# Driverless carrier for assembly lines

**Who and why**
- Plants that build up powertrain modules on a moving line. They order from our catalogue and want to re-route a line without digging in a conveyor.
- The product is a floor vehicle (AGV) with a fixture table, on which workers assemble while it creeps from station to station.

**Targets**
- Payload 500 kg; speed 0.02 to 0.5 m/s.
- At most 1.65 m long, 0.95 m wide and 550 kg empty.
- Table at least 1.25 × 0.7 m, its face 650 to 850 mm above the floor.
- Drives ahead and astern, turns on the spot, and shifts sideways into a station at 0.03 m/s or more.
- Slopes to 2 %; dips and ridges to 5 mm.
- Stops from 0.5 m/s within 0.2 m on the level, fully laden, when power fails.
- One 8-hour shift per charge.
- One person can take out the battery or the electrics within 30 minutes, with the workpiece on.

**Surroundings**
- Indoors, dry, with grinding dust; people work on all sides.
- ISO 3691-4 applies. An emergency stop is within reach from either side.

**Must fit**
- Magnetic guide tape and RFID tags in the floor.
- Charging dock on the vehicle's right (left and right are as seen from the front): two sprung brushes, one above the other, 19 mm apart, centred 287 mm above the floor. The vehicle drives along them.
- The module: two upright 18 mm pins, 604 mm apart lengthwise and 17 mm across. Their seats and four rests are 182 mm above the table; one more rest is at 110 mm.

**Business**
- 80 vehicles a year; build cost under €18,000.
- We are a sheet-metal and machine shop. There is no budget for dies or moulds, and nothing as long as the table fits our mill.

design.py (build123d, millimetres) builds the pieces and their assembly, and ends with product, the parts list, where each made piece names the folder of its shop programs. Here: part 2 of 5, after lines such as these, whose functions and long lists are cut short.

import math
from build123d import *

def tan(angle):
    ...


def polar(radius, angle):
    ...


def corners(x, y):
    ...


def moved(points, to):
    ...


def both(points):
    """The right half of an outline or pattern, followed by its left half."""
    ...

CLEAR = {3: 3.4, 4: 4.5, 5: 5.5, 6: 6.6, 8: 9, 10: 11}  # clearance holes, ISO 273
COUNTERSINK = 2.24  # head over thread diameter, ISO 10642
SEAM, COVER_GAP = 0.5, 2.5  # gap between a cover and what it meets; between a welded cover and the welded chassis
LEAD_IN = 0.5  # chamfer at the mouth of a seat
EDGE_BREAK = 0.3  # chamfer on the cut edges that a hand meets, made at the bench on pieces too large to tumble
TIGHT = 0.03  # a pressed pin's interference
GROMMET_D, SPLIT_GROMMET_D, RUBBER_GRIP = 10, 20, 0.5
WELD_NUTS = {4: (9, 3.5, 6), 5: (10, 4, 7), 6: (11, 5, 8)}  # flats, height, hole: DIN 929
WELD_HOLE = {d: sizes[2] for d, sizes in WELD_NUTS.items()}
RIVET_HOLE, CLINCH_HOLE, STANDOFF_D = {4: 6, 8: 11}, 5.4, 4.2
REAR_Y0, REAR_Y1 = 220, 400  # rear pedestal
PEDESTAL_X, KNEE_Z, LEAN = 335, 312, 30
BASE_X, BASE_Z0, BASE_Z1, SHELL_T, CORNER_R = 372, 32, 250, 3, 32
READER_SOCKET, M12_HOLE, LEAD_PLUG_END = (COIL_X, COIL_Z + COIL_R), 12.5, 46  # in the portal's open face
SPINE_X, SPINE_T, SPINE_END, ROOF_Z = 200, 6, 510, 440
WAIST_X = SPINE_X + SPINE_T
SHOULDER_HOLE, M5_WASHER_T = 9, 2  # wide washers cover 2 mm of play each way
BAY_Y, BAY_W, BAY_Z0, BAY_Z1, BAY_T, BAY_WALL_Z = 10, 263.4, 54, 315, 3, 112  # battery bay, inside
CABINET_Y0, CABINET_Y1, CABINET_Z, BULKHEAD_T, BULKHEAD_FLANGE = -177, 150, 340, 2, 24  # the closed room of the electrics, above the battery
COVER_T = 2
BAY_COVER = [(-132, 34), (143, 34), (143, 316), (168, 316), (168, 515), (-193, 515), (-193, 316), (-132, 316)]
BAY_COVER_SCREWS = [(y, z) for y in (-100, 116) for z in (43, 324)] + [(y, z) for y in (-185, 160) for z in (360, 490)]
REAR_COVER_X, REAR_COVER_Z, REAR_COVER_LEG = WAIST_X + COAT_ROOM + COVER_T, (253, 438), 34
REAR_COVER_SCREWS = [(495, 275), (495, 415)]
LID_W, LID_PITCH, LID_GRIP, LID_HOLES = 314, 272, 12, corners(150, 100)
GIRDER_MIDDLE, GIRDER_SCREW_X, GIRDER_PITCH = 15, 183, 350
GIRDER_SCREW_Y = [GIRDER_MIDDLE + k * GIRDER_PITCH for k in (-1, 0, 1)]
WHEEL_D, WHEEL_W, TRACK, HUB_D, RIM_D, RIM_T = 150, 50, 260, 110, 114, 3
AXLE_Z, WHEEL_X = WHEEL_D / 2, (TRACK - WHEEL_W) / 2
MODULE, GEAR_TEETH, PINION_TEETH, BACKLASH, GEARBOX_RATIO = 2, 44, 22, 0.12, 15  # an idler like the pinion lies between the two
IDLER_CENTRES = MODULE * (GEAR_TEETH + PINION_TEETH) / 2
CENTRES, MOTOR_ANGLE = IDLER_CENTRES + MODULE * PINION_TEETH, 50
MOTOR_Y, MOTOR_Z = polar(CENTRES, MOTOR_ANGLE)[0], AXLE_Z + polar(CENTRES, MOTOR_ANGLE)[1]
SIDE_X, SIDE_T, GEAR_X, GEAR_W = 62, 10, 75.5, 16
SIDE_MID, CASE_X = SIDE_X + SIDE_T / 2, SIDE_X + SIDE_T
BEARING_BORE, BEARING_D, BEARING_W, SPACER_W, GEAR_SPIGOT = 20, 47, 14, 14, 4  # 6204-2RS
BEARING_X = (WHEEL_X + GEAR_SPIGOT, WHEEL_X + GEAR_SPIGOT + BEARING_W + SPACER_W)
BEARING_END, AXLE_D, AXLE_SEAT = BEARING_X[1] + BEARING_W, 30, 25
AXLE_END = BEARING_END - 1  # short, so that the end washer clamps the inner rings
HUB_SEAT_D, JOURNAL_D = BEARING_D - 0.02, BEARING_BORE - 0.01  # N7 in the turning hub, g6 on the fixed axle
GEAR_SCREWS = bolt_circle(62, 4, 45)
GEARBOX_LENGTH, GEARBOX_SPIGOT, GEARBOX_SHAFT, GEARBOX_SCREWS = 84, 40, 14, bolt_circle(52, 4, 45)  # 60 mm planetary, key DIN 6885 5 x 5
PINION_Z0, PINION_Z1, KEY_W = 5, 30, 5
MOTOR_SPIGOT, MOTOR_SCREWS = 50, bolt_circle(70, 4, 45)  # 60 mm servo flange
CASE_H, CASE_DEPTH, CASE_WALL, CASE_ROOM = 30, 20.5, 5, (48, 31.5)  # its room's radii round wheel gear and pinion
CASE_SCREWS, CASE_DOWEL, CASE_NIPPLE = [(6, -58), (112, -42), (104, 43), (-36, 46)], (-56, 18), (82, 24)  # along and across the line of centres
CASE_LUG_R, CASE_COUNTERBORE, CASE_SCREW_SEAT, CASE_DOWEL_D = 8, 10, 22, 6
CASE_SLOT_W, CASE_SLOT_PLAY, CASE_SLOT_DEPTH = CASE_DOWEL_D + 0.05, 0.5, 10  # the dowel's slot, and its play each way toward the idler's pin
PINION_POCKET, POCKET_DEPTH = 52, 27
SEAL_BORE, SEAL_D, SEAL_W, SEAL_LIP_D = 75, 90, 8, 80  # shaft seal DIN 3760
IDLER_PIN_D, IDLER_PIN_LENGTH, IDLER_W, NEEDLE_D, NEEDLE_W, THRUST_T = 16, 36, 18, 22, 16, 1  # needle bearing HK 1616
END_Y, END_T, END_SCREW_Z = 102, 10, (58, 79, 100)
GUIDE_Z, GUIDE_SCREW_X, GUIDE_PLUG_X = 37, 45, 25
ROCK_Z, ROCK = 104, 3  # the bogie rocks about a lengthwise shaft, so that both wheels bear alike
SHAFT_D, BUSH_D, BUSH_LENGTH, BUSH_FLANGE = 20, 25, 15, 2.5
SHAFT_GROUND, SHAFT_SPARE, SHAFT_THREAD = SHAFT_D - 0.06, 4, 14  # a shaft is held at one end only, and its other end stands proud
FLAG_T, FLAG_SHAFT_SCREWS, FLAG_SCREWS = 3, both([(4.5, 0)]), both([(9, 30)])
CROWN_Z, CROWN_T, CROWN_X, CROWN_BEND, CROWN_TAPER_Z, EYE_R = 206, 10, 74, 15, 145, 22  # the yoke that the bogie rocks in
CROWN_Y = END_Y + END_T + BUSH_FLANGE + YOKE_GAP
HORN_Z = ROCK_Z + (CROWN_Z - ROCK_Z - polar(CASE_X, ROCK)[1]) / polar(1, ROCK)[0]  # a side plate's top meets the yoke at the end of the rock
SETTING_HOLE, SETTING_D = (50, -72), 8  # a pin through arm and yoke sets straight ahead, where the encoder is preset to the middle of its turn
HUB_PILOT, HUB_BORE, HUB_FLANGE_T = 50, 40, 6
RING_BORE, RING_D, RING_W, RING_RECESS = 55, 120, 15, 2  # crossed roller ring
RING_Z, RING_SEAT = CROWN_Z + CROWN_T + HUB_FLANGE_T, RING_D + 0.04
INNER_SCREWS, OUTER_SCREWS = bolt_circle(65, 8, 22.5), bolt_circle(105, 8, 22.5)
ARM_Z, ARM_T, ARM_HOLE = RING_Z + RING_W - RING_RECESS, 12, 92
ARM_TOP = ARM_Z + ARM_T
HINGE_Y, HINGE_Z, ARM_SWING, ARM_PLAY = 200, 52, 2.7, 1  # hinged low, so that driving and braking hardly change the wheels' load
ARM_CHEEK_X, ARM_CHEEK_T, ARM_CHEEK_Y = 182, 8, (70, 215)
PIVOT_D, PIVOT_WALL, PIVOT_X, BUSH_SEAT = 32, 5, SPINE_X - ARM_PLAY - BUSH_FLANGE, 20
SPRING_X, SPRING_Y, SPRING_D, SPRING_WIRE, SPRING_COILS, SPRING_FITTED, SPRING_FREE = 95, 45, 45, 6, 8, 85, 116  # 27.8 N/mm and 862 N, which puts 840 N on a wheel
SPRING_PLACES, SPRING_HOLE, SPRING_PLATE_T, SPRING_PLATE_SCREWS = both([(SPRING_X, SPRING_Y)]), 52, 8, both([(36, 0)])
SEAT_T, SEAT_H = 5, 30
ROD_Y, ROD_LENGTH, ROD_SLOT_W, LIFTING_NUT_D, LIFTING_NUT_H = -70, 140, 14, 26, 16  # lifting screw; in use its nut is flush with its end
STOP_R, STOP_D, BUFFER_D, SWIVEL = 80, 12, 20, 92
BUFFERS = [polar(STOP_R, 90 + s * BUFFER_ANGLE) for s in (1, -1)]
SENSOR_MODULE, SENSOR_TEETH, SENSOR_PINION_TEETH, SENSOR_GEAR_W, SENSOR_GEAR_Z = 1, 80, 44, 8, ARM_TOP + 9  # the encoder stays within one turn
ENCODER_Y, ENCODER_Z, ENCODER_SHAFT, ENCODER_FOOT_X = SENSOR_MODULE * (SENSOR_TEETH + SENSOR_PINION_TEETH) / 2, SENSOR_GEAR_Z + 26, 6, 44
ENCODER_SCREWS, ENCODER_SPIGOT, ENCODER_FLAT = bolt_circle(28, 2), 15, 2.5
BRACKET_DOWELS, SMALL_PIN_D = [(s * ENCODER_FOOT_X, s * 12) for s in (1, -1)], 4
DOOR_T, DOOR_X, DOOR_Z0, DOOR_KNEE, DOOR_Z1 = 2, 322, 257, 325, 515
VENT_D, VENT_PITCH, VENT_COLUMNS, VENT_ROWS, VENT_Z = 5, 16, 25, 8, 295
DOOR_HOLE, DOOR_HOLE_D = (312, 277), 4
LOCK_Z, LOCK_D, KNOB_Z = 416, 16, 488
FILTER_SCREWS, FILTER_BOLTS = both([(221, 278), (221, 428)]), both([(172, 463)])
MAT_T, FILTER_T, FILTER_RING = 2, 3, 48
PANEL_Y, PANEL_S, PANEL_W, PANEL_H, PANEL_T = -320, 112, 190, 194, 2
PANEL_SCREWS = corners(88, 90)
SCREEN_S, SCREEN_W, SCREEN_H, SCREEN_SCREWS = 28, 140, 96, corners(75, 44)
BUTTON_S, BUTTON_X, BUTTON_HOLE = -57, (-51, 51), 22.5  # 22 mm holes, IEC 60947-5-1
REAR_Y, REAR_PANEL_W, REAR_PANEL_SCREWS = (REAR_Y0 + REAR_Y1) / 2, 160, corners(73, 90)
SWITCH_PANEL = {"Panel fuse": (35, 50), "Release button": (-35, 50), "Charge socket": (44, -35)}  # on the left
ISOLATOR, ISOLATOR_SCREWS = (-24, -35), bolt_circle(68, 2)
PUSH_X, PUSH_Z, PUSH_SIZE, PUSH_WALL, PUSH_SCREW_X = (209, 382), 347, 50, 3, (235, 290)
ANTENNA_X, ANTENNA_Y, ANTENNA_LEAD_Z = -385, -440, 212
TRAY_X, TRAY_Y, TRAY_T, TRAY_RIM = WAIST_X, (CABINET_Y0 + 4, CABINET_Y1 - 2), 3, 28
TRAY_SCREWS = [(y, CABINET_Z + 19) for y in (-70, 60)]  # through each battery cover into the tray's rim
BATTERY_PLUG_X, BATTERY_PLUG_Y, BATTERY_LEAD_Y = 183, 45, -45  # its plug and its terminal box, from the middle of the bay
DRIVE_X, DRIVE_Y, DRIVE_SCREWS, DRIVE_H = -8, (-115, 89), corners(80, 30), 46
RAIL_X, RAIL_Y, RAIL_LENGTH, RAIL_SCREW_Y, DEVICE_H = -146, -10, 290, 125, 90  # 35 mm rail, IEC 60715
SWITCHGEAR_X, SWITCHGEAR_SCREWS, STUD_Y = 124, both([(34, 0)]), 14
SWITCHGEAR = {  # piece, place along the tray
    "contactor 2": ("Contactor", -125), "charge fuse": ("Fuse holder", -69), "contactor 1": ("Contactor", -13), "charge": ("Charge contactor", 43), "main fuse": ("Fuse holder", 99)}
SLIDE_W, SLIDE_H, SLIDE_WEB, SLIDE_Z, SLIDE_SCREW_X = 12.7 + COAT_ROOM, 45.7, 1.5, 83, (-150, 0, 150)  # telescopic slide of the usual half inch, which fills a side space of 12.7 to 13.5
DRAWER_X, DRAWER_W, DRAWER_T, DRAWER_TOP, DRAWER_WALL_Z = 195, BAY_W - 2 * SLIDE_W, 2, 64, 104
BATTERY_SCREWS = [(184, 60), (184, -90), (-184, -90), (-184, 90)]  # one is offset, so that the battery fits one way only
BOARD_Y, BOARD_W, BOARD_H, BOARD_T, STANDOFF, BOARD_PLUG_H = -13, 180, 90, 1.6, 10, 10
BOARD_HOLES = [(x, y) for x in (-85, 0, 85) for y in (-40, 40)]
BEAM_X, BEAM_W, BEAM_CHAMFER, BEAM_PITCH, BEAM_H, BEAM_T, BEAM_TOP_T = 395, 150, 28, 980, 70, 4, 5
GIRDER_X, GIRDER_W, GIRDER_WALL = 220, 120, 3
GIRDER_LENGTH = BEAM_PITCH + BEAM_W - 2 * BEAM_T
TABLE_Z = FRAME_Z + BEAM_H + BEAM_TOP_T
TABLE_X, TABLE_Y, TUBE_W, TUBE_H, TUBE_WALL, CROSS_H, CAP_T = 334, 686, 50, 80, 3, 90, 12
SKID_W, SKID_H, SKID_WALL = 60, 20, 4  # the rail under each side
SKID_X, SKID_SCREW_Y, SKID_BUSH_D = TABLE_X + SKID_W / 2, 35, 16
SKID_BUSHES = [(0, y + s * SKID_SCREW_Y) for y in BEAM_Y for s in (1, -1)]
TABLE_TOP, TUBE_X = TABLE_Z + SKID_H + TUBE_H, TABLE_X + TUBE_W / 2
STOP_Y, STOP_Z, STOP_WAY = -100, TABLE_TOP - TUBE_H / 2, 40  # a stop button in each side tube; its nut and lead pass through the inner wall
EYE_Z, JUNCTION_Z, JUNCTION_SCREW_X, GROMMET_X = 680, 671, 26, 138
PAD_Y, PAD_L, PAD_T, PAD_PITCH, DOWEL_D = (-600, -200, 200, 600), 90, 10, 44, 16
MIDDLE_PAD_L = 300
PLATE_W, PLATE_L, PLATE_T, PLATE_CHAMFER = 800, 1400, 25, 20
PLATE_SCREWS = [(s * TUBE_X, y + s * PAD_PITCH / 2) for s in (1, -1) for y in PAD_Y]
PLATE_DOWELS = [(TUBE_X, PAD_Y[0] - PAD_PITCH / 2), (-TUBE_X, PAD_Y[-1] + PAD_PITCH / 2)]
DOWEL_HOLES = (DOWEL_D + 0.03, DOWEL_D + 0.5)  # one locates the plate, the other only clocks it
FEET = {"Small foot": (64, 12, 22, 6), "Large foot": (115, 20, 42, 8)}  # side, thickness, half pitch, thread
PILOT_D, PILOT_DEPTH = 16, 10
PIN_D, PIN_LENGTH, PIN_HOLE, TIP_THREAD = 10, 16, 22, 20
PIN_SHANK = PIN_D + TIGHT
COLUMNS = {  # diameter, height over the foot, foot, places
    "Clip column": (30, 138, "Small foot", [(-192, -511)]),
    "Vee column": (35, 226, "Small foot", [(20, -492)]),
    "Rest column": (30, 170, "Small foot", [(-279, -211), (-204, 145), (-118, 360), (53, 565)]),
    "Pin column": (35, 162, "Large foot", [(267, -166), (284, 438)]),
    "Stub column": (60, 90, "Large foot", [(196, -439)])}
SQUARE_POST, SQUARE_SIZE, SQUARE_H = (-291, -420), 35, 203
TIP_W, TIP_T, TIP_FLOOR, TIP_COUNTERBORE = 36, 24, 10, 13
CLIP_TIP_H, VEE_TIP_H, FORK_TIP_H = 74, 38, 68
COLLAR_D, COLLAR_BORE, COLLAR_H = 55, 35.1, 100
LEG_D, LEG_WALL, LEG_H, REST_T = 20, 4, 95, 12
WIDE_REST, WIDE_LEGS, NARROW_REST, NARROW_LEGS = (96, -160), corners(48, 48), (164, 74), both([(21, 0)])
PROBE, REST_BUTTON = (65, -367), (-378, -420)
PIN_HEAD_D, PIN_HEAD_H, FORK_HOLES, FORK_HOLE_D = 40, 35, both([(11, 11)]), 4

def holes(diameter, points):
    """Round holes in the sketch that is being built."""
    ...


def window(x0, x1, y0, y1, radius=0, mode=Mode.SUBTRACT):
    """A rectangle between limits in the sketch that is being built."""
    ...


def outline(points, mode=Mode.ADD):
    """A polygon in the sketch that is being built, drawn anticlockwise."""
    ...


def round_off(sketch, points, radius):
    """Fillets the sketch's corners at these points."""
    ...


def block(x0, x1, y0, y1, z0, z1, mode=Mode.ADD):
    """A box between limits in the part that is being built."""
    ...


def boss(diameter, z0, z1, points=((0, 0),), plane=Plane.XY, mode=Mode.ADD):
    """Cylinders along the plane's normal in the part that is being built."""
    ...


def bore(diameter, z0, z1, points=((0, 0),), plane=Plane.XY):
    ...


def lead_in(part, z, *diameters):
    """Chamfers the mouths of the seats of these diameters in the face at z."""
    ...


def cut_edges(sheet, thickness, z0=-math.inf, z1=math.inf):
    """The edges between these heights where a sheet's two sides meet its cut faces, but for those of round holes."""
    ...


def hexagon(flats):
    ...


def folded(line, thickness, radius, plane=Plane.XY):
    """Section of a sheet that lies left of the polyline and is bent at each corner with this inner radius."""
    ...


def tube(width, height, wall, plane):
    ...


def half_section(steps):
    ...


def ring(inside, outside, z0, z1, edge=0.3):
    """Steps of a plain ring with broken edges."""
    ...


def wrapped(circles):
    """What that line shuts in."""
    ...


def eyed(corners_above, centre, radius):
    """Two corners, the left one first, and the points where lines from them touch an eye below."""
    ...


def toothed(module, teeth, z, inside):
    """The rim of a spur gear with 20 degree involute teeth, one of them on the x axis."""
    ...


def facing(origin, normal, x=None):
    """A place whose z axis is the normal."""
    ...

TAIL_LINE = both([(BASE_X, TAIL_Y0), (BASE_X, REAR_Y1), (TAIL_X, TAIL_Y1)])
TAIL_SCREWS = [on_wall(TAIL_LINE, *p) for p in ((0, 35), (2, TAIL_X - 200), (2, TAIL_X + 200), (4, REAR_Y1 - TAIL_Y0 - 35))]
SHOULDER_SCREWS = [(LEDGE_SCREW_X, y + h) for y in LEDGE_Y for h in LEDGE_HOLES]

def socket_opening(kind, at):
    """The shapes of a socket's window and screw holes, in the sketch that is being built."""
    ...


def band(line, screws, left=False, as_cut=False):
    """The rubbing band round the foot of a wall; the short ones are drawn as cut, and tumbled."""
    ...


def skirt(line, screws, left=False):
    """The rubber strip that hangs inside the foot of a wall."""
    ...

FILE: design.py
def make_tail_deck(as_cut=False):
    with BuildPart() as deck:
        with BuildSketch() as plan:
            outline(TAIL_LINE)
            round_off(plan, TAIL_LINE[1:-1], CORNER_R)
            window(-PEDESTAL_X - COVER_GAP, PEDESTAL_X + COVER_GAP, 0, REAR_Y1 + COVER_GAP)
            window(-WAIST_X - COVER_GAP, WAIST_X + COVER_GAP, 0, SPINE_END + COVER_GAP)
            holes(SHOULDER_HOLE, both(SHOULDER_SCREWS[6:]))
        extrude(amount=SHELL_T)
        if not as_cut:
            chamfer(cut_edges(deck, SHELL_T, z0=SHELL_T), EDGE_BREAK)
    return deck.part


def make_tail_band(as_cut=False):
    return band(TAIL_LINE, TAIL_SCREWS, as_cut=as_cut)


def make_tail_skirt():
    return skirt(TAIL_LINE, TAIL_SCREWS)


# ================================================================ Door and pedestal covers

def make_door(as_cut=False):
    top = DOOR_X - (DOOR_Z1 - DOOR_KNEE) * tan(LEAN)
    edge = both([(DOOR_X, DOOR_Z0), (DOOR_X, DOOR_KNEE), (top, DOOR_Z1)])
    vents = [((k - (VENT_COLUMNS - 1) / 2 + (-1) ** row / 4) * VENT_PITCH, VENT_Z + row * VENT_PITCH) for row in range(VENT_ROWS) for k in range(VENT_COLUMNS)]
    with BuildPart() as door:
        with BuildSketch() as face:
            outline(edge)
            round_off(face, edge, 5)
            holes(LOCK_D + 0.3, [(0, LOCK_Z)])
            holes(CLEAR[4], FILTER_SCREWS)
            holes(CLEAR[6], FILTER_BOLTS)
            holes(CLEAR[5], [(0, KNOB_Z)])
            holes(DOOR_HOLE_D, [DOOR_HOLE])
            holes(VENT_D, [p for p in vents if math.dist(p, (0, LOCK_Z)) > LOCK_D + VENT_D])
        extrude(amount=DOOR_T)
        if not as_cut:
            chamfer([*cut_edges(door, DOOR_T, z1=0), *door.edges().group_by(Axis.Z)[-1]], EDGE_BREAK)
    return door.part


FILTER_EDGE = both([(208, 273), (212, 268), (231, 268), (231, 436), (182, 474), (162, 474), (162, 452), (196, 422)])


def make_filter_mat():
    """Keeps dust out of the vents"""
    with BuildPart() as mat:
        with BuildSketch():
            outline(FILTER_EDGE)
            with Locations((0, LOCK_Z)):
                Circle(FILTER_RING / 2)
            holes(2 * LOCK_D, [(0, LOCK_Z)])
            holes(CLEAR[4], FILTER_SCREWS)
            holes(CLEAR[6], FILTER_BOLTS)
        extrude(amount=MAT_T)
    return mat.part


def make_filter_frame():
    """Clamps the mat to the door"""
    with BuildPart() as frame:
        with BuildSketch():
            outline(FILTER_EDGE)
            window(-207, 207, 285, 412, 5)
            with Locations((0, LOCK_Z)):
                Circle(FILTER_RING / 2)
            holes(2 * LOCK_D, [(0, LOCK_Z)])
            holes(CLEAR[4], FILTER_SCREWS)
            holes(CLEAR[6], FILTER_BOLTS)
        extrude(amount=FILTER_T)
    return frame.part


def make_control_panel():
    with BuildPart() as panel:
        with BuildSketch():
            RectangleRounded(PANEL_W, PANEL_H, 6)
            with Locations((0, SCREEN_S)):
                Rectangle(SCREEN_W + 1, SCREEN_H + 1, mode=Mode.SUBTRACT)
            holes(CLEAR[3], [(x, SCREEN_S + y) for x, y in SCREEN_SCREWS])
            holes(BUTTON_HOLE, [(x, BUTTON_S) for x in BUTTON_X])
            holes(CLEAR[4], PANEL_SCREWS)
        extrude(amount=PANEL_T)
    return panel.part


def make_cheek_cover(switches=False):
    """The raised plate on the right slope of the rear pedestal."""
    with BuildPart() as panel:
        with BuildSketch():
            RectangleRounded(REAR_PANEL_W, PANEL_H, 6)
            holes(CLEAR[4], REAR_PANEL_SCREWS)
            if switches:
                holes(BUTTON_HOLE, SWITCH_PANEL.values())
                holes(50, [ISOLATOR])
                holes(CLEAR[4], moved(ISOLATOR_SCREWS, ISOLATOR))
        extrude(amount=PANEL_T)
    return panel.part


def make_switch_panel():
    """Its like on the left, which is fitted out on the bench"""
    return make_cheek_cover(switches=True)


def make_battery_cover(as_cut=False):
    """Closes the battery's bay and the electrics' room on each side, and holds the drive tray by its rim"""
    with BuildPart() as cover:
        with BuildSketch() as face:
            outline(BAY_COVER)
            round_off(face, BAY_COVER, 6)
            holes(CLEAR[5], BAY_COVER_SCREWS + TRAY_SCREWS)
        extrude(amount=COVER_T)
        if not as_cut:
            chamfer(cut_edges(cover, COVER_T), EDGE_BREAK)
    return cover.part


def make_rear_cover():
    """Closes the chassis at the tail, and lets the warm air out"""
    x, y = REAR_COVER_X, SPINE_END + 2 * COVER_T
    z0, z1 = REAR_COVER_Z
    with BuildPart() as cover:
        extrude(folded([(x, y - REAR_COVER_LEG), (x, y), (-x, y), (-x, y - REAR_COVER_LEG)], COVER_T, COVER_T, Plane.XY.offset(z0)), amount=z1 - z0)
        bore(CLEAR[5], -x, x, REAR_COVER_SCREWS, Plane.YZ)
        with BuildSketch(Plane.XZ.offset(-y)):
            with Locations((0, z1 - 45)):
                with GridLocations(110, 14, 3, 4):
                    SlotOverall(90, 5)
        extrude(amount=COVER_T, mode=Mode.SUBTRACT)
    return cover.part


def make_lid():
    """Three close the hatch that the vehicle is built through, and then stay on: service is by door, rear cover and drive tray"""
    y = LID_PITCH / 2 - SEAM
    with BuildPart() as lid:
        extrude(folded([(-y, 0), (y, 0), (y, LID_GRIP)], COVER_T, COVER_T, Plane.YZ), amount=LID_W / 2, both=True)
        bore(CLEAR[4], 0, COVER_T, LID_HOLES)
    return lid.part


def make_push_arm():
    """The black arm on each side, screwed on from behind through the pedestal."""
    half = PUSH_SIZE / 2
    with BuildPart() as arm:
        extrude(tube(PUSH_SIZE, PUSH_SIZE, PUSH_WALL, Plane.YZ.offset(PUSH_X[0])), amount=PUSH_X[1] - PUSH_X[0])
        bore(RIVET_HOLE[8], -half, 0, [(x, 0) for x in PUSH_SCREW_X], Plane.XZ)
    return arm.part


def make_antenna_plate():
    screws = [(-x - ANTENNA_X, y - ANTENNA_Y) for x, y in SHOULDER_SCREWS[:2]]
    inner = -PEDESTAL_X - COVER_GAP - ANTENNA_X
    with BuildPart() as plate:
        with BuildSketch() as plan:
            edge = [(-45, -42), (inner, -42), (inner, 92), (inner - 32, 92), (-45, 30)]
            outline(edge)
            round_off(plan, [edge[0], edge[4]], 30)
            round_off(plan, edge[1:4], 8)
            holes(M12_HOLE, [(0, 0)])
            holes(CLEAR[5], screws)
        extrude(amount=SHELL_T)
    return plate.part


# ================================================================ Upper frame and table, welded

def make_girder():
    screws = [(GIRDER_SCREW_X - GIRDER_X, y - GIRDER_MIDDLE) for y in GIRDER_SCREW_Y]
    with BuildPart() as girder:
        extrude(tube(GIRDER_W, BEAM_H, GIRDER_WALL, Plane.XZ), amount=GIRDER_LENGTH / 2, both=True)
        bore(CLEAR[10], -BEAM_H / 2, 0, screws)
        bore(20, 0, BEAM_H / 2, screws)  # way for the driver
    return girder.part


BEAM_LINE = both([(BEAM_X - BEAM_CHAMFER, BEAM_W / 2), (BEAM_X, BEAM_W / 2 - BEAM_CHAMFER), (BEAM_X, BEAM_CHAMFER - BEAM_W / 2), (BEAM_X - BEAM_CHAMFER, -BEAM_W / 2)])[::-1]
SKID_SCREWS = corners(SKID_X, SKID_SCREW_Y)


def make_beam_rim(as_cut=False):
    """The face and both ends of a cross beam."""
    with BuildPart() as rim:
        extrude(folded(BEAM_LINE, BEAM_T, BEAM_T), amount=BEAM_H)
        if not as_cut:
            chamfer(cut_edges(rim, BEAM_T, z1=0), EDGE_BREAK)
    return rim.part


def make_beam_top(as_cut=False):
    with BuildPart() as top:
        with BuildSketch() as plan:
            outline(BEAM_LINE)
            round_off(plan, BEAM_LINE[1:-1], 2 * BEAM_T)
            holes(CLEAR[8], SKID_SCREWS)
        extrude(amount=BEAM_TOP_T)
        if not as_cut:
            chamfer(cut_edges(top, BEAM_TOP_T), EDGE_BREAK)
    return top.part


def make_beam_web():
    """Closes a cross beam between its end and a girder."""
    with BuildPart() as web:
        with BuildSketch():
            window(GIRDER_X + GIRDER_W / 2, BEAM_X - BEAM_CHAMFER - 3, -BEAM_H / 2, BEAM_H / 2, mode=Mode.ADD)
        extrude(amount=BEAM_T)
    return web.part


def make_side_tube():
    with BuildPart() as side:
        extrude(tube(TUBE_W, TUBE_H, TUBE_WALL, Plane.XZ), amount=TABLE_Y, both=True)
        bore(14, 0, TUBE_H / 2, [(0, y + PAD_PITCH / 2) for y in PAD_Y])  # room for the tips of the plate's screws
        bore(BUTTON_HOLE, 0, TUBE_W / 2, [(STOP_Y, 0)], Plane.YZ)
        bore(STOP_WAY, -TUBE_W / 2, 0, [(STOP_Y, 0)], Plane.YZ)
    return side.part


def make_table_rail():
    with BuildPart() as rail:
        extrude(tube(SKID_W, SKID_H, SKID_WALL, Plane.XZ), amount=TABLE_Y, both=True)
        bore(SKID_BUSH_D, -SKID_H / 2, SKID_H / 2, SKID_BUSHES)
    return rail.part


def make_rail_bush():
    """Welded into a rail and ground flush; a screw from the beam goes into it"""
    with BuildPart() as bush:
        with BuildSketch():
            Circle(SKID_BUSH_D / 2)
            holes(8, [(0, 0)])
        extrude(amount=SKID_H)
    return bush.part


def make_front_tube():
    height = JUNCTION_Z - (TABLE_TOP - CROSS_H / 2)
    with BuildPart() as cross:
        extrude(tube(TUBE_W, CROSS_H, TUBE_WALL, Plane.YZ), amount=TABLE_X, both=True)
        bore(GROMMET_D, -TUBE_W / 2, TUBE_W / 2, both([(GROMMET_X, height)]), Plane.XZ)
        bore(RIVET_HOLE[4], 0, TUBE_W / 2, both([(JUNCTION_SCREW_X, height)]), Plane.XZ)
    return cross.part


def make_cross_tube():
    with BuildPart() as cross:
        extrude(tube(TUBE_W, CROSS_H, TUBE_WALL, Plane.YZ), amount=TABLE_X, both=True)
    return cross.part


def make_end_cap():
    """Closes a side tube and its rail; the origin is on the eye bolt."""
    with BuildPart() as cap:
        with BuildSketch():
            window(-SKID_W / 2, SKID_W / 2, TABLE_Z - EYE_Z, TABLE_TOP - EYE_Z, 2, Mode.ADD)
            holes(10, [(0, 0)])
        extrude(amount=CAP_T)
    return cap.part


def make_table_pad():
    """The fixture plate lies on eight of them"""
    with BuildPart() as pad:
        with BuildSketch():
            RectangleRounded(TUBE_W - 10, PAD_L, 3)
            holes(10, [(0, PAD_PITCH / 2)])
            holes(DOWEL_D - TIGHT, [(0, -PAD_PITCH / 2)])
        extrude(amount=PAD_T)
    return pad.part


def make_middle_pad():
    """Bears the fixture plate's edge in the middle of the front tube."""
    with BuildPart() as pad:
        with BuildSketch():
            RectangleRounded(MIDDLE_PAD_L, TUBE_W - 10, 3)
        extrude(amount=PAD_T)
    return pad.part


# ================================================================ Fixture

POSTS = [(foot, p) for _, _, foot, places in COLUMNS.values() for p in places]
FOOT_SCREWS = {foot: [q for f, p in [*POSTS, ("Small foot", SQUARE_POST)] if f == foot for q in moved(corners(half, half), p)] for foot, (_, _, half, _) in FEET.items()}
LEGS = moved(WIDE_LEGS, WIDE_REST) + moved(NARROW_LEGS, NARROW_REST)


def make_fixture_plate(as_cut=False):
    with BuildPart() as plate:
        with BuildSketch() as plan:
            Rectangle(PLATE_W, PLATE_L)
            chamfer(plan.vertices(), PLATE_CHAMFER)
            holes(PILOT_D, [p for _, p in POSTS])
            for diameter, place in zip(DOWEL_HOLES, PLATE_DOWELS):
                holes(diameter, [place])
            holes(6, FOOT_SCREWS["Small foot"])
            holes(8, [*FOOT_SCREWS["Large foot"], *LEGS, REST_BUTTON])
            holes(12, [PROBE])
        extrude(amount=PLATE_T)
        if not as_cut:
            mouths = [edge for edge in plate.edges().filter_by(GeomType.CIRCLE) if round(2 * edge.radius, 2) in DOWEL_HOLES]
            chamfer([*cut_edges(plate, PLATE_T), *mouths], EDGE_BREAK)
        with Locations(*[(*p, PLATE_T) for p in PLATE_SCREWS]):
            CounterSinkHole(CLEAR[10] / 2, 10 * COUNTERSINK / 2, counter_sink_angle=90)
    return plate.part


def foot(name):
    side, thickness, half, thread = FEET[name]
    with BuildPart() as plate:
        with BuildSketch():
            RectangleRounded(side, side, 3)
            holes(PILOT_D, [(0, 0)])
            holes(CLEAR[thread], corners(half, half))
        extrude(amount=thickness)
    return plate.part


def make_small_foot():
    return foot("Small foot")


def make_large_foot():
    return foot("Large foot")


def column_steps(name):
    """A column stands on z = 0; its pilot passes through the foot into the plate."""
    diameter, height, on, _ = COLUMNS[name]
    pilot, tip = PILOT_D - 0.04, -FEET[on][1] - PILOT_DEPTH
    head = [(diameter, height - PIN_HEAD_H), (PIN_HEAD_D, height - PIN_HEAD_H + 3.5), (PIN_HEAD_D, height, 1)] if name == "Pin column" else [(diameter, height, 1)]
    return [(0, tip), (pilot, tip, 1), (pilot, 0), (diameter, 0), *head, (0, height)]


def column(name, hole=0, depth=0):
    height = COLUMNS[name][1]
    with BuildPart() as post:
        revolve(half_section(column_steps(name)), Axis.Z)
        if hole:
            bore(hole, height - depth, height)
    return post.part


def make_clip_column():
    return column("Clip column", 6, TIP_THREAD)


def make_vee_column():
    return column("Vee column", 6, TIP_THREAD)


def make_rest_column():
    return column("Rest column")

def make_pin_column():
    with BuildPart() as post:
        add(column("Pin column", PIN_D, PIN_HOLE))
        lead_in(post, COLUMNS["Pin column"][1], PIN_D)
    return post.part


def make_stub_column():
    with BuildPart() as post:
        revolve(half_section(column_steps("Stub column")), Axis.Z)
        bore(8, 20, 30, [(0, 12)], Plane.XZ)
    return post.part


def make_square_column():
    with BuildPart() as post:
        with BuildSketch():
            Rectangle(SQUARE_SIZE, SQUARE_SIZE)
        extrude(amount=SQUARE_H)
        bore(6, SQUARE_H - TIP_THREAD, SQUARE_H)
    return post.part


COLLAR_STEPS = ring(COLLAR_BORE, COLLAR_D, 0, COLLAR_H, 1)


def make_post_collar():
    """Stiffens the rear locating post."""
    with BuildPart() as collar:
        revolve(half_section(COLLAR_STEPS), Axis.Z)
    return collar.part


def pin_steps(shank):
    return [(0, -PIN_LENGTH), (shank, -PIN_LENGTH, 0.8), (shank, 0), (18, 0), (18, 14), (8, 28), (0, 28)]


def make_locating_pin():
    with BuildPart() as pin:
        revolve(half_section(pin_steps(PIN_SHANK)), Axis.Z)
    return pin.part


def tip(height, notches, radius, cross_holes=()):
    """A green guide with notches, given as the paths of a round cutter; it stands on y = 0 and is screwed down through its floor."""
    with BuildPart() as guide:
        with BuildSketch():
            window(-TIP_W / 2, TIP_W / 2, 0, height, mode=Mode.ADD)
            for a, b in (run for notch in notches for run in zip(notch, notch[1:])):
                SlotCenterPoint(((a[0] + b[0]) / 2, (a[1] + b[1]) / 2), b, 2 * radius, mode=Mode.SUBTRACT)
            if cross_holes:
                holes(FORK_HOLE_D, cross_holes)
        extrude(amount=TIP_T)
        bore(CLEAR[6], -TIP_FLOOR, 0, [(0, TIP_T / 2)], Plane.XZ)
        bore(TIP_COUNTERBORE, -height, -TIP_FLOOR, [(0, TIP_T / 2)], Plane.XZ)
    return guide.part


CLIP_NOTCH, VEE_NOTCH, FORK_NOTCH = [[(4, 34), (34, 34)], [(-3, 75), (-18, 84)]], [[(-18, 49), (0, 34), (18, 49)]], [[(0, 62), (0, 84)]]
NOTCH_R = 8  # the notches' corners are round


def make_clip_tip():
    return tip(CLIP_TIP_H, CLIP_NOTCH, NOTCH_R)


def make_vee_tip():
    return tip(VEE_TIP_H, VEE_NOTCH, NOTCH_R)


def make_fork_tip():
    return tip(FORK_TIP_H, FORK_NOTCH, NOTCH_R, FORK_HOLES)


def make_rest_leg():
    with BuildPart() as leg:
        with BuildSketch():
            Circle(LEG_D / 2)
            holes(LEG_D - 2 * LEG_WALL, [(0, 0)])
        extrude(amount=LEG_H)
    return leg.part


def rest(legs):
    """The top of a low bridge."""
    with BuildPart() as top:
        with BuildSketch():
            RectangleRounded(2 * legs[0][0] + 30, 2 * legs[0][1] + 30, 4)
        extrude(amount=REST_T)
        with Locations(*[(*p, REST_T) for p in legs]):
            CounterSinkHole(CLEAR[8] / 2, 8 * COUNTERSINK / 2, counter_sink_angle=90)
    return top.part


def make_wide_rest():
    return rest(WIDE_LEGS)


def make_narrow_rest():
    return rest(NARROW_LEGS)


# ================================================================ Bogie

def along_centres(points, origin=(0, AXLE_Z)):
    """Points given along and across the line from axle to motor, in a side plate's plane."""
    c, s = polar(1, MOTOR_ANGLE)
    return [(origin[0] + u * c - v * s, origin[1] + u * s + v * c) for u, v in points]


SIDE_EDGE = [(-END_Y, 50), (-35, 20), (35, 20), (END_Y, 50), (END_Y, 124), (END_Y + END_T, 124), (END_Y + END_T, 170), (88, HORN_Z), (46, HORN_Z), (0, 170), (-40, 122), (-50, 116), (-END_Y, 116)]
IDLER, MOTOR = (IDLER_CENTRES, 0), (CENTRES, 0)
SIDE_SEATS = [(along_centres([p])[0], d) for p, d in (((0, 0), AXLE_SEAT), (IDLER, IDLER_PIN_D - TIGHT), (MOTOR, GEARBOX_SPIGOT))]
SIDE_DOWEL = (along_centres([CASE_DOWEL])[0], CASE_DOWEL_D - TIGHT)


def make_side_plate():
    """Carries the axle, one gearmotor and its idler, and closes their case; its x is the bogie's y, its y the height."""
    with BuildPart() as plate:
        with BuildSketch():
            outline(SIDE_EDGE)
            for centre, diameter in SIDE_SEATS:
                holes(diameter, [centre])
            holes(CLEAR[5], along_centres(GEARBOX_SCREWS, (MOTOR_Y, MOTOR_Z)))
            holes(5, along_centres(CASE_SCREWS))
            holes(SIDE_DOWEL[1], SIDE_DOWEL[:1])
        extrude(amount=SIDE_T)
        lead_in(plate, 0, *(diameter for _, diameter in (*SIDE_SEATS, SIDE_DOWEL)))
        for s in (1, -1):
            bore(5, s * END_Y, s * (END_Y - 14), [(z, SIDE_T / 2) for z in END_SCREW_Z], Plane.YZ)
    return plate.part


END_SCREWS = both([(SIDE_MID, z) for z in END_SCREW_Z])


def make_end_plate():
    """Ties the side plates together, and carries a bush of the rocker shaft and a guide sensor."""
    edge = both([(SIDE_MID + 9, 25), (SIDE_MID + 9, END_SCREW_Z[-1] + 8), (20, ROCK_Z + EYE_R)])
    with BuildPart() as plate:
        with BuildSketch() as face:
            outline(edge)
            round_off(face, edge, 4)
            holes(BUSH_D, [(0, ROCK_Z)])
            holes(CLEAR[5], END_SCREWS)
            holes(4, both([(GUIDE_SCREW_X, GUIDE_Z)]))
            holes(16, [(-GUIDE_PLUG_X, GUIDE_Z)])
        extrude(amount=END_T)
    return plate.part


def make_crown_plate():
    """The yoke under the slewing ring; its legs take the rocker shaft."""
    y, top = CROWN_Y + CROWN_T, CROWN_Z + CROWN_T
    with BuildPart() as yoke:
        extrude(folded([(y, ROCK_Z - EYE_R), (y, top), (-y, top), (-y, ROCK_Z - EYE_R)], CROWN_T, CROWN_BEND, Plane.YZ), amount=CROWN_X, both=True)
        with BuildSketch(Plane.XZ):
            outline([(-CROWN_X, top), *eyed([(-CROWN_X, CROWN_TAPER_Z), (CROWN_X, CROWN_TAPER_Z)], (0, ROCK_Z), EYE_R), (CROWN_X, top)])
            with Locations((0, ROCK_Z)):
                Circle(EYE_R)
            holes(SHAFT_D, [(0, ROCK_Z)])
        extrude(amount=y, both=True, mode=Mode.INTERSECT)
        for diameter, points in ((HUB_PILOT + 0.3, [(0, 0)]), (CLEAR[5], INNER_SCREWS), (STOP_D - TIGHT, [(0, STOP_R)]), (SETTING_D, [SETTING_HOLE])):
            bore(diameter, CROWN_Z, top, points)
        bore(5, -y, -CROWN_Y, moved(FLAG_SCREWS, (0, ROCK_Z)), Plane.XZ)
    return yoke.part


AXLE_HALF = [(AXLE_D, SIDE_X), (AXLE_SEAT + 0.04, SIDE_X), (AXLE_SEAT + 0.04, SIDE_X + SIDE_T), (AXLE_SEAT - 0.4, SIDE_X + SIDE_T + 1), (AXLE_SEAT - 0.4, BEARING_X[0], 0.3),
             (JOURNAL_D, BEARING_X[0]), (JOURNAL_D, AXLE_END, 0.8), (0, AXLE_END)]
AXLE_STEPS = [(d, -z, *c) for d, z, *c in AXLE_HALF[::-1]] + AXLE_HALF
END_THREAD = 22  # M8 in the ends of the axle


def make_axle():
    with BuildPart() as axle:
        revolve(half_section(AXLE_STEPS), Axis.Z)
        for s in (1, -1):
            bore(8, s * AXLE_END, s * (AXLE_END - END_THREAD))
    return axle.part


HUB_SEAT, TYRE_SEAT = BEARING_END - WHEEL_X, HUB_D - 0.1  # room for the retaining compound
WHEEL_HUB_STEPS = [(HUB_SEAT_D, 0, 0.5), (TYRE_SEAT, 0, 1), (TYRE_SEAT, WHEEL_W - RIM_T), (RIM_D, WHEEL_W - RIM_T), (RIM_D, WHEEL_W, 0.5), (41, WHEEL_W, 0.5), (41, HUB_SEAT), (HUB_SEAT_D, HUB_SEAT)]


def make_wheel_hub():
    with BuildPart() as hub:
        revolve(half_section(WHEEL_HUB_STEPS), Axis.Z)
        bore(CLEAR[6], 0, WHEEL_W, GEAR_SCREWS)
    return hub.part


GEAR_BOSS, GEAR_THREAD = WHEEL_X - GEAR_X, 18
GEAR_WEB, PINION_WEB, GEAR_SPIGOT_D, GEAR_END = 80, 36, HUB_SEAT_D - 0.03, GEAR_BOSS + GEAR_SPIGOT - 0.2


def gear_steps(outside, stock=0):
    """The wheel gear's body; the seal runs on its boss, which seats on the hub's face, and its spigot centres it and shuts the bearings in."""
    boss_d, spigot = SEAL_BORE + stock, GEAR_SPIGOT_D + stock
    return [(41, 0, 0.5), (outside, 0), (outside, GEAR_W), (boss_d, GEAR_W), (boss_d, GEAR_BOSS, 1), (spigot, GEAR_BOSS), (spigot, GEAR_END, 0.5), (41, GEAR_END)]


def make_wheel_gear():
    with BuildPart() as gear:
        revolve(half_section(gear_steps(GEAR_WEB)), Axis.Z)
        extrude(toothed(MODULE, GEAR_TEETH, 0, GEAR_WEB), amount=GEAR_W)
        bore(6, GEAR_BOSS - GEAR_THREAD, GEAR_BOSS, GEAR_SCREWS)
    return gear.part


def idler_steps(outside, hole):
    return [(hole, 0, 0.5), (outside, 0), (outside, IDLER_W), (hole, IDLER_W, 0.5)]


def make_idler():
    with BuildPart() as idler:
        revolve(half_section(idler_steps(PINION_WEB, NEEDLE_D)), Axis.Z)
        extrude(toothed(MODULE, PINION_TEETH, 0, PINION_WEB), amount=IDLER_W)
    return idler.part


PINION_FACE = GEAR_X - SIDE_X
KEYWAY_TOP = GEARBOX_SHAFT / 2 + 2.3


def pinion_steps(outside, hole):
    """The pinion's body, measured from the gearbox's face."""
    return [(hole, PINION_Z0, 0.5), (30, PINION_Z0, 0.5), (30, PINION_FACE), (outside, PINION_FACE), (outside, PINION_Z1), (hole, PINION_Z1, 0.5)]


def make_pinion():
    with BuildPart() as pinion:
        revolve(half_section(pinion_steps(PINION_WEB, GEARBOX_SHAFT)), Axis.Z)
        extrude(toothed(MODULE, PINION_TEETH, PINION_FACE, PINION_WEB), amount=PINION_Z1 - PINION_FACE)
        block(0, KEYWAY_TOP, -KEY_W / 2, KEY_W / 2, PINION_Z0, PINION_Z1, Mode.SUBTRACT)
    return pinion.part


INNER_SPACER_STEPS, OUTER_SPACER_STEPS = ring(BEARING_BORE + 0.2, 28, 0, SPACER_W), ring(41, BEARING_D - 0.2, 0, SPACER_W)


def make_inner_spacer():
    with BuildPart() as spacer:
        revolve(half_section(INNER_SPACER_STEPS), Axis.Z)
    return spacer.part


def make_outer_spacer():
    with BuildPart() as spacer:
        revolve(half_section(OUTER_SPACER_STEPS), Axis.Z)
    return spacer.part


END_WASHER_T, PINION_WASHER_T = 4, 3


def make_end_washer():
    with BuildPart() as washer:
        with BuildSketch():
            Circle(14)
            holes(CLEAR[8], [(0, 0)])
        extrude(amount=END_WASHER_T)
    return washer.part


def make_pinion_washer():
    with BuildPart() as washer:
        with BuildSketch():
            Circle(12)
            holes(CLEAR[5], [(0, 0)])
        extrude(amount=PINION_WASHER_T)
    return washer.part


CASE_INSIDE = list(zip(((0, 0), MOTOR), CASE_ROOM))
CASE_OUTSIDE = [((0, 0), CASE_ROOM[0] + CASE_WALL), *[(p, CASE_LUG_R) for p in CASE_SCREWS[:2]], (MOTOR, CASE_ROOM[1] + CASE_WALL), *[(p, CASE_LUG_R) for p in (*CASE_SCREWS[2:], CASE_DOWEL)]]
CASE_SLOT_ANGLE = math.degrees(math.atan2(IDLER[1] - CASE_DOWEL[1], IDLER[0] - CASE_DOWEL[0]))


def make_gear_case():
    """Shuts the three gears and their grease in against the side plate; the idler's pin locates it, and a dowel in a slot only clocks it."""
    with BuildPart() as case:
        extrude(wrapped(CASE_OUTSIDE), amount=CASE_H)
        extrude(wrapped(CASE_INSIDE), amount=CASE_DEPTH, mode=Mode.SUBTRACT)
        bore(PINION_POCKET, 0, POCKET_DEPTH, [MOTOR])
        bore(IDLER_PIN_D + TIGHT, 0, POCKET_DEPTH, [IDLER])
        lead_in(case, CASE_DEPTH, IDLER_PIN_D + TIGHT)
        bore(SEAL_LIP_D, 0, CASE_H)
        bore(SEAL_D, CASE_H - SEAL_W, CASE_H)
        lead_in(case, CASE_H, SEAL_D)
        bore(CLEAR[5], 0, CASE_H, CASE_SCREWS)
        bore(CASE_COUNTERBORE, CASE_SCREW_SEAT, CASE_H, CASE_SCREWS)
        with BuildSketch():
            with Locations(CASE_DOWEL):
                SlotCenterToCenter(2 * CASE_SLOT_PLAY, CASE_SLOT_W, rotation=CASE_SLOT_ANGLE)
        extrude(amount=CASE_SLOT_DEPTH, mode=Mode.SUBTRACT)
        chamfer(case.edges(Select.LAST).group_by(Axis.Z)[0], LEAD_IN)
        bore(6, 0, CASE_H, [CASE_NIPPLE])
    return case.part


# ================================================================ Swivel and suspension

SENSOR_GEAR_H, CROSS_PIN_Z, CROSS_PIN_LENGTH = 18, 13, 12
NECK_TOP = SENSOR_GEAR_Z + SENSOR_GEAR_H - RING_Z
SWIVEL_HUB_STEPS = [(HUB_BORE, -HUB_FLANGE_T - 6, 1), (HUB_PILOT - 0.04, -HUB_FLANGE_T - 6, 0.5), (HUB_PILOT - 0.04, -HUB_FLANGE_T), (78, -HUB_FLANGE_T, 0.5), (78, 0, 0.5),
                    (RING_BORE - 0.03, 0), (RING_BORE - 0.03, RING_W), (RING_BORE - 1, RING_W + 1), (RING_BORE - 1, SENSOR_GEAR_Z - RING_Z),
                    (HUB_PILOT - 0.06, SENSOR_GEAR_Z - RING_Z), (HUB_PILOT - 0.06, NECK_TOP, 0.5), (HUB_BORE, NECK_TOP, 1)]


def make_swivel_hub():
    """Joins the bogie to the slewing ring; the cables run through it."""
    with BuildPart() as hub:
        revolve(half_section(SWIVEL_HUB_STEPS), Axis.Z)
        bore(CLEAR[5], -HUB_FLANGE_T, 0, INNER_SCREWS)
        bore(SMALL_PIN_D, -HUB_PILOT, HUB_PILOT, [(0, SENSOR_GEAR_Z + CROSS_PIN_Z - RING_Z)], Plane.XZ)
    return hub.part


def sensor_steps(outside, hole, hub):
    return [(hole, 0, 0.5), (outside, 0), (outside, SENSOR_GEAR_W), (hub, SENSOR_GEAR_W), (hub, SENSOR_GEAR_H, 0.5), (hole, SENSOR_GEAR_H, 0.5)]


SENSOR_GEARS = {"Sensor gear": (SENSOR_TEETH, HUB_PILOT, 66), "Sensor pinion": (SENSOR_PINION_TEETH, ENCODER_SHAFT, 22)}


def sensor_gear(teeth, hole, hub, through):
    with BuildPart() as gear:
        revolve(half_section(sensor_steps(hub + 4, hole, hub)), Axis.Z)
        extrude(toothed(SENSOR_MODULE, teeth, 0, hub + 4), amount=SENSOR_GEAR_W)
        bore(SMALL_PIN_D, -hub / 2 * through, hub / 2, [(0, CROSS_PIN_Z)], Plane.YZ)
    return gear.part


def make_sensor_gear():
    """Two spring pins fix it to the swivel hub."""
    return sensor_gear(*SENSOR_GEARS["Sensor gear"], through=True)


def make_sensor_pinion():
    """Its set screw bears on the flat of the encoder's shaft."""
    return sensor_gear(*SENSOR_GEARS["Sensor pinion"], through=False)


def make_encoder_bracket():
    """Its spigot hole and dowel holes are reamed in one jig after bending, which sets the gears' centres."""
    top, foot_x = ENCODER_Z - ARM_TOP, ENCODER_FOOT_X + 9
    with BuildPart() as bracket:
        extrude(folded(both([(foot_x, COVER_T), (32, COVER_T), (32, top)]), COVER_T, COVER_T, Plane.XZ), amount=19, both=True)
        bore(ENCODER_SPIGOT + TIGHT, 0, top)
        bore(CLEAR[3], 0, top, ENCODER_SCREWS)
        bore(CLEAR[4], 0, COVER_T, both([(ENCODER_FOOT_X, 0)]))
        bore(SMALL_PIN_D + TIGHT, 0, COVER_T, BRACKET_DOWELS)
    return bracket.part


def make_swing_arm():
    """Carries the slewing ring; welded to two cheeks and the pivot tube, it hinges on the cross shaft. The origin is on the swivel axis."""
    x, (y0, y1) = ARM_CHEEK_X + ARM_CHEEK_T + 4, ARM_CHEEK_Y
    edge = both([(62, -88), (125, 5), (x, y0 - 8), (x, y1 + 4), (160, y1 + 4), (90, 125)])
    with BuildPart() as arm:
        with BuildSketch() as plan:
            outline(edge)
            round_off(plan, edge, 4)
            holes(ARM_HOLE, [(0, 0)])
            holes(CLEAR[5], OUTER_SCREWS)
            holes(CLEAR[8], SPRING_PLACES)
            holes(10, BUFFERS)
            holes(12, [(0, ROD_Y)])
            holes(4, both([(ENCODER_FOOT_X, ENCODER_Y)]))
            holes(SMALL_PIN_D - TIGHT, moved(BRACKET_DOWELS, (0, ENCODER_Y)))
            holes(SETTING_D + 0.1, [SETTING_HOLE])
        extrude(amount=ARM_T)
        bore(RING_SEAT, 0, RING_RECESS)
        lead_in(arm, 0, RING_SEAT)
    return arm.part


def make_arm_cheek():
    """Reaches down from the arm to the pivot tube, outside the bogie's sweep; its x is the bogie's y, its y the height."""
    with BuildPart() as cheek:
        with BuildSketch():
            outline(eyed([(y, ARM_Z) for y in ARM_CHEEK_Y], (HINGE_Y, HINGE_Z), EYE_R))
            with Locations((HINGE_Y, HINGE_Z)):
                Circle(EYE_R)
            holes(PIVOT_D + 0.3, [(HINGE_Y, HINGE_Z)])
        extrude(amount=ARM_CHEEK_T)
    return cheek.part


def make_pivot_tube():
    """Both bush seats are reamed in line after welding."""
    drill = BUSH_D - 0.5
    with BuildPart() as pivot:
        boss(PIVOT_D, -PIVOT_X, PIVOT_X)
        bore(PIVOT_D - 2 * PIVOT_WALL, -PIVOT_X, PIVOT_X)
        for s in (1, -1):
            bore(BUSH_D, s * PIVOT_X, s * (PIVOT_X - BUSH_SEAT))
            with Locations(facing((0, 0, s * (PIVOT_X - BUSH_SEAT)), (0, 0, -s))):
                Cone(drill / 2, 0, drill / 2 / tan(59), align=(Align.CENTER, Align.CENTER, Align.MIN), mode=Mode.SUBTRACT)  # the drill's point
    return pivot.part


def shaft_steps(d, half):
    return [(0, -half - SHAFT_SPARE), (d, -half - SHAFT_SPARE, 1.5), (d, half, 1.5), (0, half)]


def shaft(half):
    with BuildPart() as bar:
        revolve(half_section(shaft_steps(SHAFT_GROUND, half)), Axis.Z)
        bore(5, half, half - SHAFT_THREAD, FLAG_SHAFT_SCREWS)
    return bar.part


def make_cross_shaft():
    return shaft(WAIST_X)


def make_rocker_shaft():
    return shaft(CROWN_Y + CROWN_T)


def make_shaft_flag():
    """Screwed to a shaft's end and to the plate that it passes, it keeps the shaft from turning and from walking out."""
    with BuildPart() as flag:
        with BuildSketch():
            add(wrapped([((0, 0), 12), *[(p, 7) for p in FLAG_SCREWS]]))
            holes(CLEAR[5], FLAG_SHAFT_SCREWS + FLAG_SCREWS)
        extrude(amount=FLAG_T)
    return flag.part


def make_spring_plate():
    """Its two long screws draw the spring down, after the bogie is hung; the set screw in its middle carries the seat, and sets the preload."""
    with BuildPart() as plate:
        with BuildSketch():
            SlotOverall(92, 40)
            holes(CLEAR[8], SPRING_PLATE_SCREWS)
            holes(8, [(0, 0)])
        extrude(amount=SPRING_PLATE_T)
    return plate.part


SEAT_STEPS = [(0, 0), (48, 0, 0.5), (48, SEAT_T, 0.5), (32, SEAT_T), (32, SEAT_T + 8), (24, SEAT_H), (0, SEAT_H)]
SEAT_THREAD = 21


def make_spring_seat():
    """Centres a spring; the upper one is locked on its set screw, and turns on the spring's greased end."""
    with BuildPart() as seat:
        revolve(half_section(SEAT_STEPS), Axis.Z)
        bore(8, 0, SEAT_THREAD)
    return seat.part


def make_spring():
    with BuildPart() as spring:
        with BuildSketch():
            Circle(SPRING_D / 2)
            holes(SPRING_D - 2 * SPRING_WIRE, [(0, 0)])
        extrude(amount=SPRING_FITTED)
    return spring.part


# ================================================================ Electrical carriers and the board

RAIL_SCREWS = [(RAIL_X, RAIL_Y + s * RAIL_SCREW_Y) for s in (1, -1)]
TRAY_DRIVE_SCREWS = [p for y in DRIVE_Y for p in moved(DRIVE_SCREWS, (DRIVE_X, y))]
TRAY_SWITCHGEAR_SCREWS = [p for _, y in SWITCHGEAR.values() for p in moved(SWITCHGEAR_SCREWS, (SWITCHGEAR_X, y))]
TRAY_NUTS = RAIL_SCREWS + TRAY_DRIVE_SCREWS + TRAY_SWITCHGEAR_SCREWS


def make_drive_tray():
    """The floor of the electrics' room and the cooling plate of the drives; with both covers off and its five plugs pulled, it slides out to either side."""
    with BuildPart() as tray:
        extrude(folded([(-TRAY_X, TRAY_RIM), (-TRAY_X, 0), (TRAY_X, 0), (TRAY_X, TRAY_RIM)], TRAY_T, TRAY_T + 1, Plane.XZ.offset(-TRAY_Y[1])), amount=TRAY_Y[1] - TRAY_Y[0])
        with BuildSketch():
            socket_opening("Battery", (BATTERY_PLUG_X, BAY_Y + BATTERY_PLUG_Y))
        extrude(amount=TRAY_T, mode=Mode.SUBTRACT)
        bore(CLINCH_HOLE, -TRAY_X, TRAY_X, moved(TRAY_SCREWS, (0, -CABINET_Z)), Plane.YZ)
        bore(CLINCH_HOLE, 0, TRAY_T, TRAY_NUTS)
        bore(STANDOFF_D, 0, TRAY_T, moved(BOARD_HOLES, (DRIVE_X, BOARD_Y)))
    return tray.part


def make_battery_drawer():
    """Rides out to the right on two slides; the battery is set on it against the lug, and screwed down."""
    y, z = DRAWER_W / 2, DRAWER_TOP - DRAWER_T
    with BuildPart() as drawer:
        extrude(folded([(-y, DRAWER_WALL_Z), (-y, z), (y, z), (y, DRAWER_WALL_Z)], DRAWER_T, DRAWER_T, Plane.YZ), amount=DRAWER_X, both=True)
        extrude(folded([(-DRAWER_X - 2 * DRAWER_T, z + 20), (-DRAWER_X - 2 * DRAWER_T, z), (0, z)], DRAWER_T, DRAWER_T, Plane.XZ), amount=50, both=True)
        bore(WELD_HOLE[6], z, DRAWER_TOP, BATTERY_SCREWS)
        bore(WELD_HOLE[4], -y, y, [(x, SLIDE_Z) for x in SLIDE_SCREW_X], Plane.XZ)
    return drawer.part


def make_controller_board():
    with BuildPart() as board:
        with BuildSketch():
            Rectangle(BOARD_W, BOARD_H)
            holes(3.2, BOARD_HOLES)
        extrude(amount=BOARD_T)
    return board.part


# ================================================================ Bought: fasteners

CAP_HEAD = {3: (5.5, 2.5), 4: (7, 3), 5: (8.5, 4), 6: (10, 5), 8: (13, 6), 10: (16, 8)}  # head, key
LOW_HEAD = {8: (13, 5, 5)}  # head, key, height
BUTTON_HEAD = {3: (5.7, 2), 4: (7.6, 2.5), 5: (9.5, 3), 6: (10.5, 4), 8: (14, 5)}
SUNK_KEY = {4: 2.5, 6: 4, 8: 5, 10: 6}
HEX_HEAD = {8: (13, 5.3)}  # flats, height


def make_screw(standard, d, length):
    """A socket screw: ISO4762 cap, DIN7984 low cap, ISO7380 button, ISO10642 countersunk or ISO4026 set screw; or an ISO4017 hexagon bolt."""
    if standard == "ISO4762":
        (head, key), top = CAP_HEAD[d], d
        steps = [(d, 0), (head, 0), (head, top, d / 10)]
    elif standard == "DIN7984":
        head, key, top = LOW_HEAD[d]
        steps = [(d, 0), (head, 0), (head, top, d / 10)]
    elif standard == "ISO7380":
        (head, key), top = BUTTON_HEAD[d], 0.55 * d
        steps = [(d, 0), (head, 0), (head, 0.15 * top), (0.88 * head, 0.5 * top), (0.5 * head, top)]
    elif standard == "ISO10642":
        key, top = SUNK_KEY[d], 0
        steps = [(d, d * (1 - COUNTERSINK) / 2), (d * COUNTERSINK, 0)]
    else:
        key, top, steps = d / 2, 0, [(d, 0)]
    with BuildPart() as screw:
        revolve(half_section([(0, -length), (d, -length, min(0.12 * d, 0.6)), *steps, (0, top)]), Axis.Z)
        if standard == "ISO4017":
            extrude(hexagon(HEX_HEAD[d][0]), amount=HEX_HEAD[d][1])
        else:
            extrude(Pos(0, 0, top) * hexagon(key), amount=-0.45 * d, mode=Mode.SUBTRACT)
    return screw.part


def make_nut(d, flats, height, flange=0, collar=0):
    with BuildPart() as nut:
        extrude(hexagon(flats), amount=height)
        if flange:
            boss(flange, 0, 1)
        if collar:
            boss(flats - 1.5, height, height + collar)
        bore(d, 0, height + collar)
    return nut.part


def make_insert_nut(d, body, shank, z0, z1):
    """A weld or clinch nut: its body stands on the sheet's back, its shank reaches into the hole."""
    with BuildPart() as nut:
        extrude(body, amount=z1)
        boss(shank, z0, 0)
        bore(d, z0, z1)
    return nut.part


def make_weld_nut(d):
    flats, height, hole = WELD_NUTS[d]
    return make_insert_nut(d, hexagon(flats), hole - 0.2, -0.6, height)


def make_clinch_nut():
    return make_insert_nut(4, Circle(7.9 / 2), CLINCH_HOLE, -0.9, 2)


def make_rivet_nut(d, length, wall):
    """As set: its shank is upset into a bulge behind the wall. The thin flush head isn't drawn"""
    with BuildPart() as nut:
        boss(RIVET_HOLE[d], 0, length)
        boss(1.4 * RIVET_HOLE[d], wall, wall + 1)
        bore(d, 0, length)
    return nut.part


def make_washer(inside, outside, thickness):
    with BuildPart() as washer:
        boss(outside, 0, thickness)
        bore(inside, 0, thickness)
    return washer.part


def make_pin(d, z0, z1, edge):
    """A dowel or a threaded rod."""
    with BuildPart() as pin:
        revolve(half_section([(0, z0), (d, z0, edge), (d, z1, edge), (0, z1)]), Axis.Z)
    return pin.part


def make_weld_stud():
    with BuildPart() as stud:
        boss(5.5, 0, 1)
        boss(4, 1, 8)
    return stud.part


def make_eye_bolt():
    """DIN 580 M10; the four lift the table with its fixture, not the vehicle."""
    with BuildPart() as bolt:
        boss(10, -17, 0)
        boss(25, 0, 8)
        with Locations(Pos(0, 0, 22.5) * Rot(90, 0, 0)):
            Torus(17.5, 5)
    return bolt.part


def make_grommet(hole, inside, depth=3):
    with BuildPart() as grommet:
        revolve(half_section([(inside, -depth), (hole + RUBBER_GRIP, -depth, 0.5), (hole + RUBBER_GRIP, 0), (hole + 4, 0), (hole + 4, 2, 0.8), (inside, 2)]), Axis.Z)
    return grommet.part


def make_rest_button():
    with BuildPart() as button:
        revolve(half_section([(0, -12), (8, -12, 0.6), (8, 0), (18, 0), (18, 20, 1.5), (0, 20)]), Axis.Z)
    return button.part


def make_tube_plug():
    inside = PUSH_SIZE - 2 * PUSH_WALL
    with BuildPart() as plug:
        with BuildSketch():
            RectangleRounded(PUSH_SIZE, PUSH_SIZE, 1.5 * PUSH_WALL)
        extrude(amount=4)
        with BuildSketch():
            RectangleRounded(inside, inside, PUSH_WALL / 2)
            Rectangle(inside - 4, inside - 4, mode=Mode.SUBTRACT)
        extrude(amount=-14)
    return plug.part


# ================================================================ Bought: drive train

def make_bearing_ring(inside, outside):
    with BuildPart() as race:
        revolve(half_section(ring(inside, outside, 0, BEARING_W)), Axis.Z)
    return race.part


def make_tyre():
    with BuildPart() as tyre:
        revolve(half_section([(HUB_D, 0), (WHEEL_D, 0, 3), (WHEEL_D, WHEEL_W, 3), (RIM_D + 1, WHEEL_W), (RIM_D + 1, WHEEL_W - RIM_T), (HUB_D, WHEEL_W - RIM_T, 0.5)]), Axis.Z)
    return tyre.part


def servo_square(z, relieved):
    """The 60 mm section of servo and gearbox, with its corners cut, or relieved for the screws."""
    with BuildSketch(Plane.XY.offset(z)) as section:
        Rectangle(60, 60)
        chamfer(section.vertices(), 3)
        if relieved:
            for x, y in corners(1, 1):
                window(19.5 * x, 40 * x, 19.5 * y, 40 * y, 4)
    return section.sketch


CLAMP_SCREW, CLAMP_SEAT = (11.5, -71), 3.5


def make_gearbox_housing():
    with BuildPart() as housing:
        revolve(half_section([(0, -60), (60, -60), (60, 0, 1), (GEARBOX_SPIGOT - 0.03, 0), (GEARBOX_SPIGOT - 0.03, 3, 0.5), (0, 3)]), Axis.Z)
        extrude(servo_square(-GEARBOX_LENGTH, False), amount=GEARBOX_LENGTH - 60)
        bore(17.1, -14, 3)
        bore(48.2, -46, -14)
        bore(36.2, -GEARBOX_LENGTH, -46)
        bore(8, -30, 0, [CLAMP_SCREW], Plane.XZ)  # way for the clamp screw's key
        bore(MOTOR_SPIGOT, -GEARBOX_LENGTH, 4 - GEARBOX_LENGTH)
        bore(5, -10, 0, GEARBOX_SCREWS)
        bore(5, -GEARBOX_LENGTH, 12 - GEARBOX_LENGTH, MOTOR_SCREWS)
    return housing.part


KEY_Z = (7, 27)

def make_gearbox_output():
    """The planet carrier and its shaft."""
    end = PINION_Z1 - 0.5
    with BuildPart() as shaft:
        revolve(half_section([(0, -26), (12.2, -26), (12.2, -45.9), (48, -45.9), (48, -14.1), (17, -14.1), (17, PINION_Z0), (GEARBOX_SHAFT - 0.02, PINION_Z0), (GEARBOX_SHAFT - 0.02, end, 0.5), (0, end)]), Axis.Z)
        block(GEARBOX_SHAFT / 2 - 3, GEARBOX_SHAFT, -KEY_W / 2, KEY_W / 2, *KEY_Z, Mode.SUBTRACT)
        bore(5, end - 13, end)
    return shaft.part
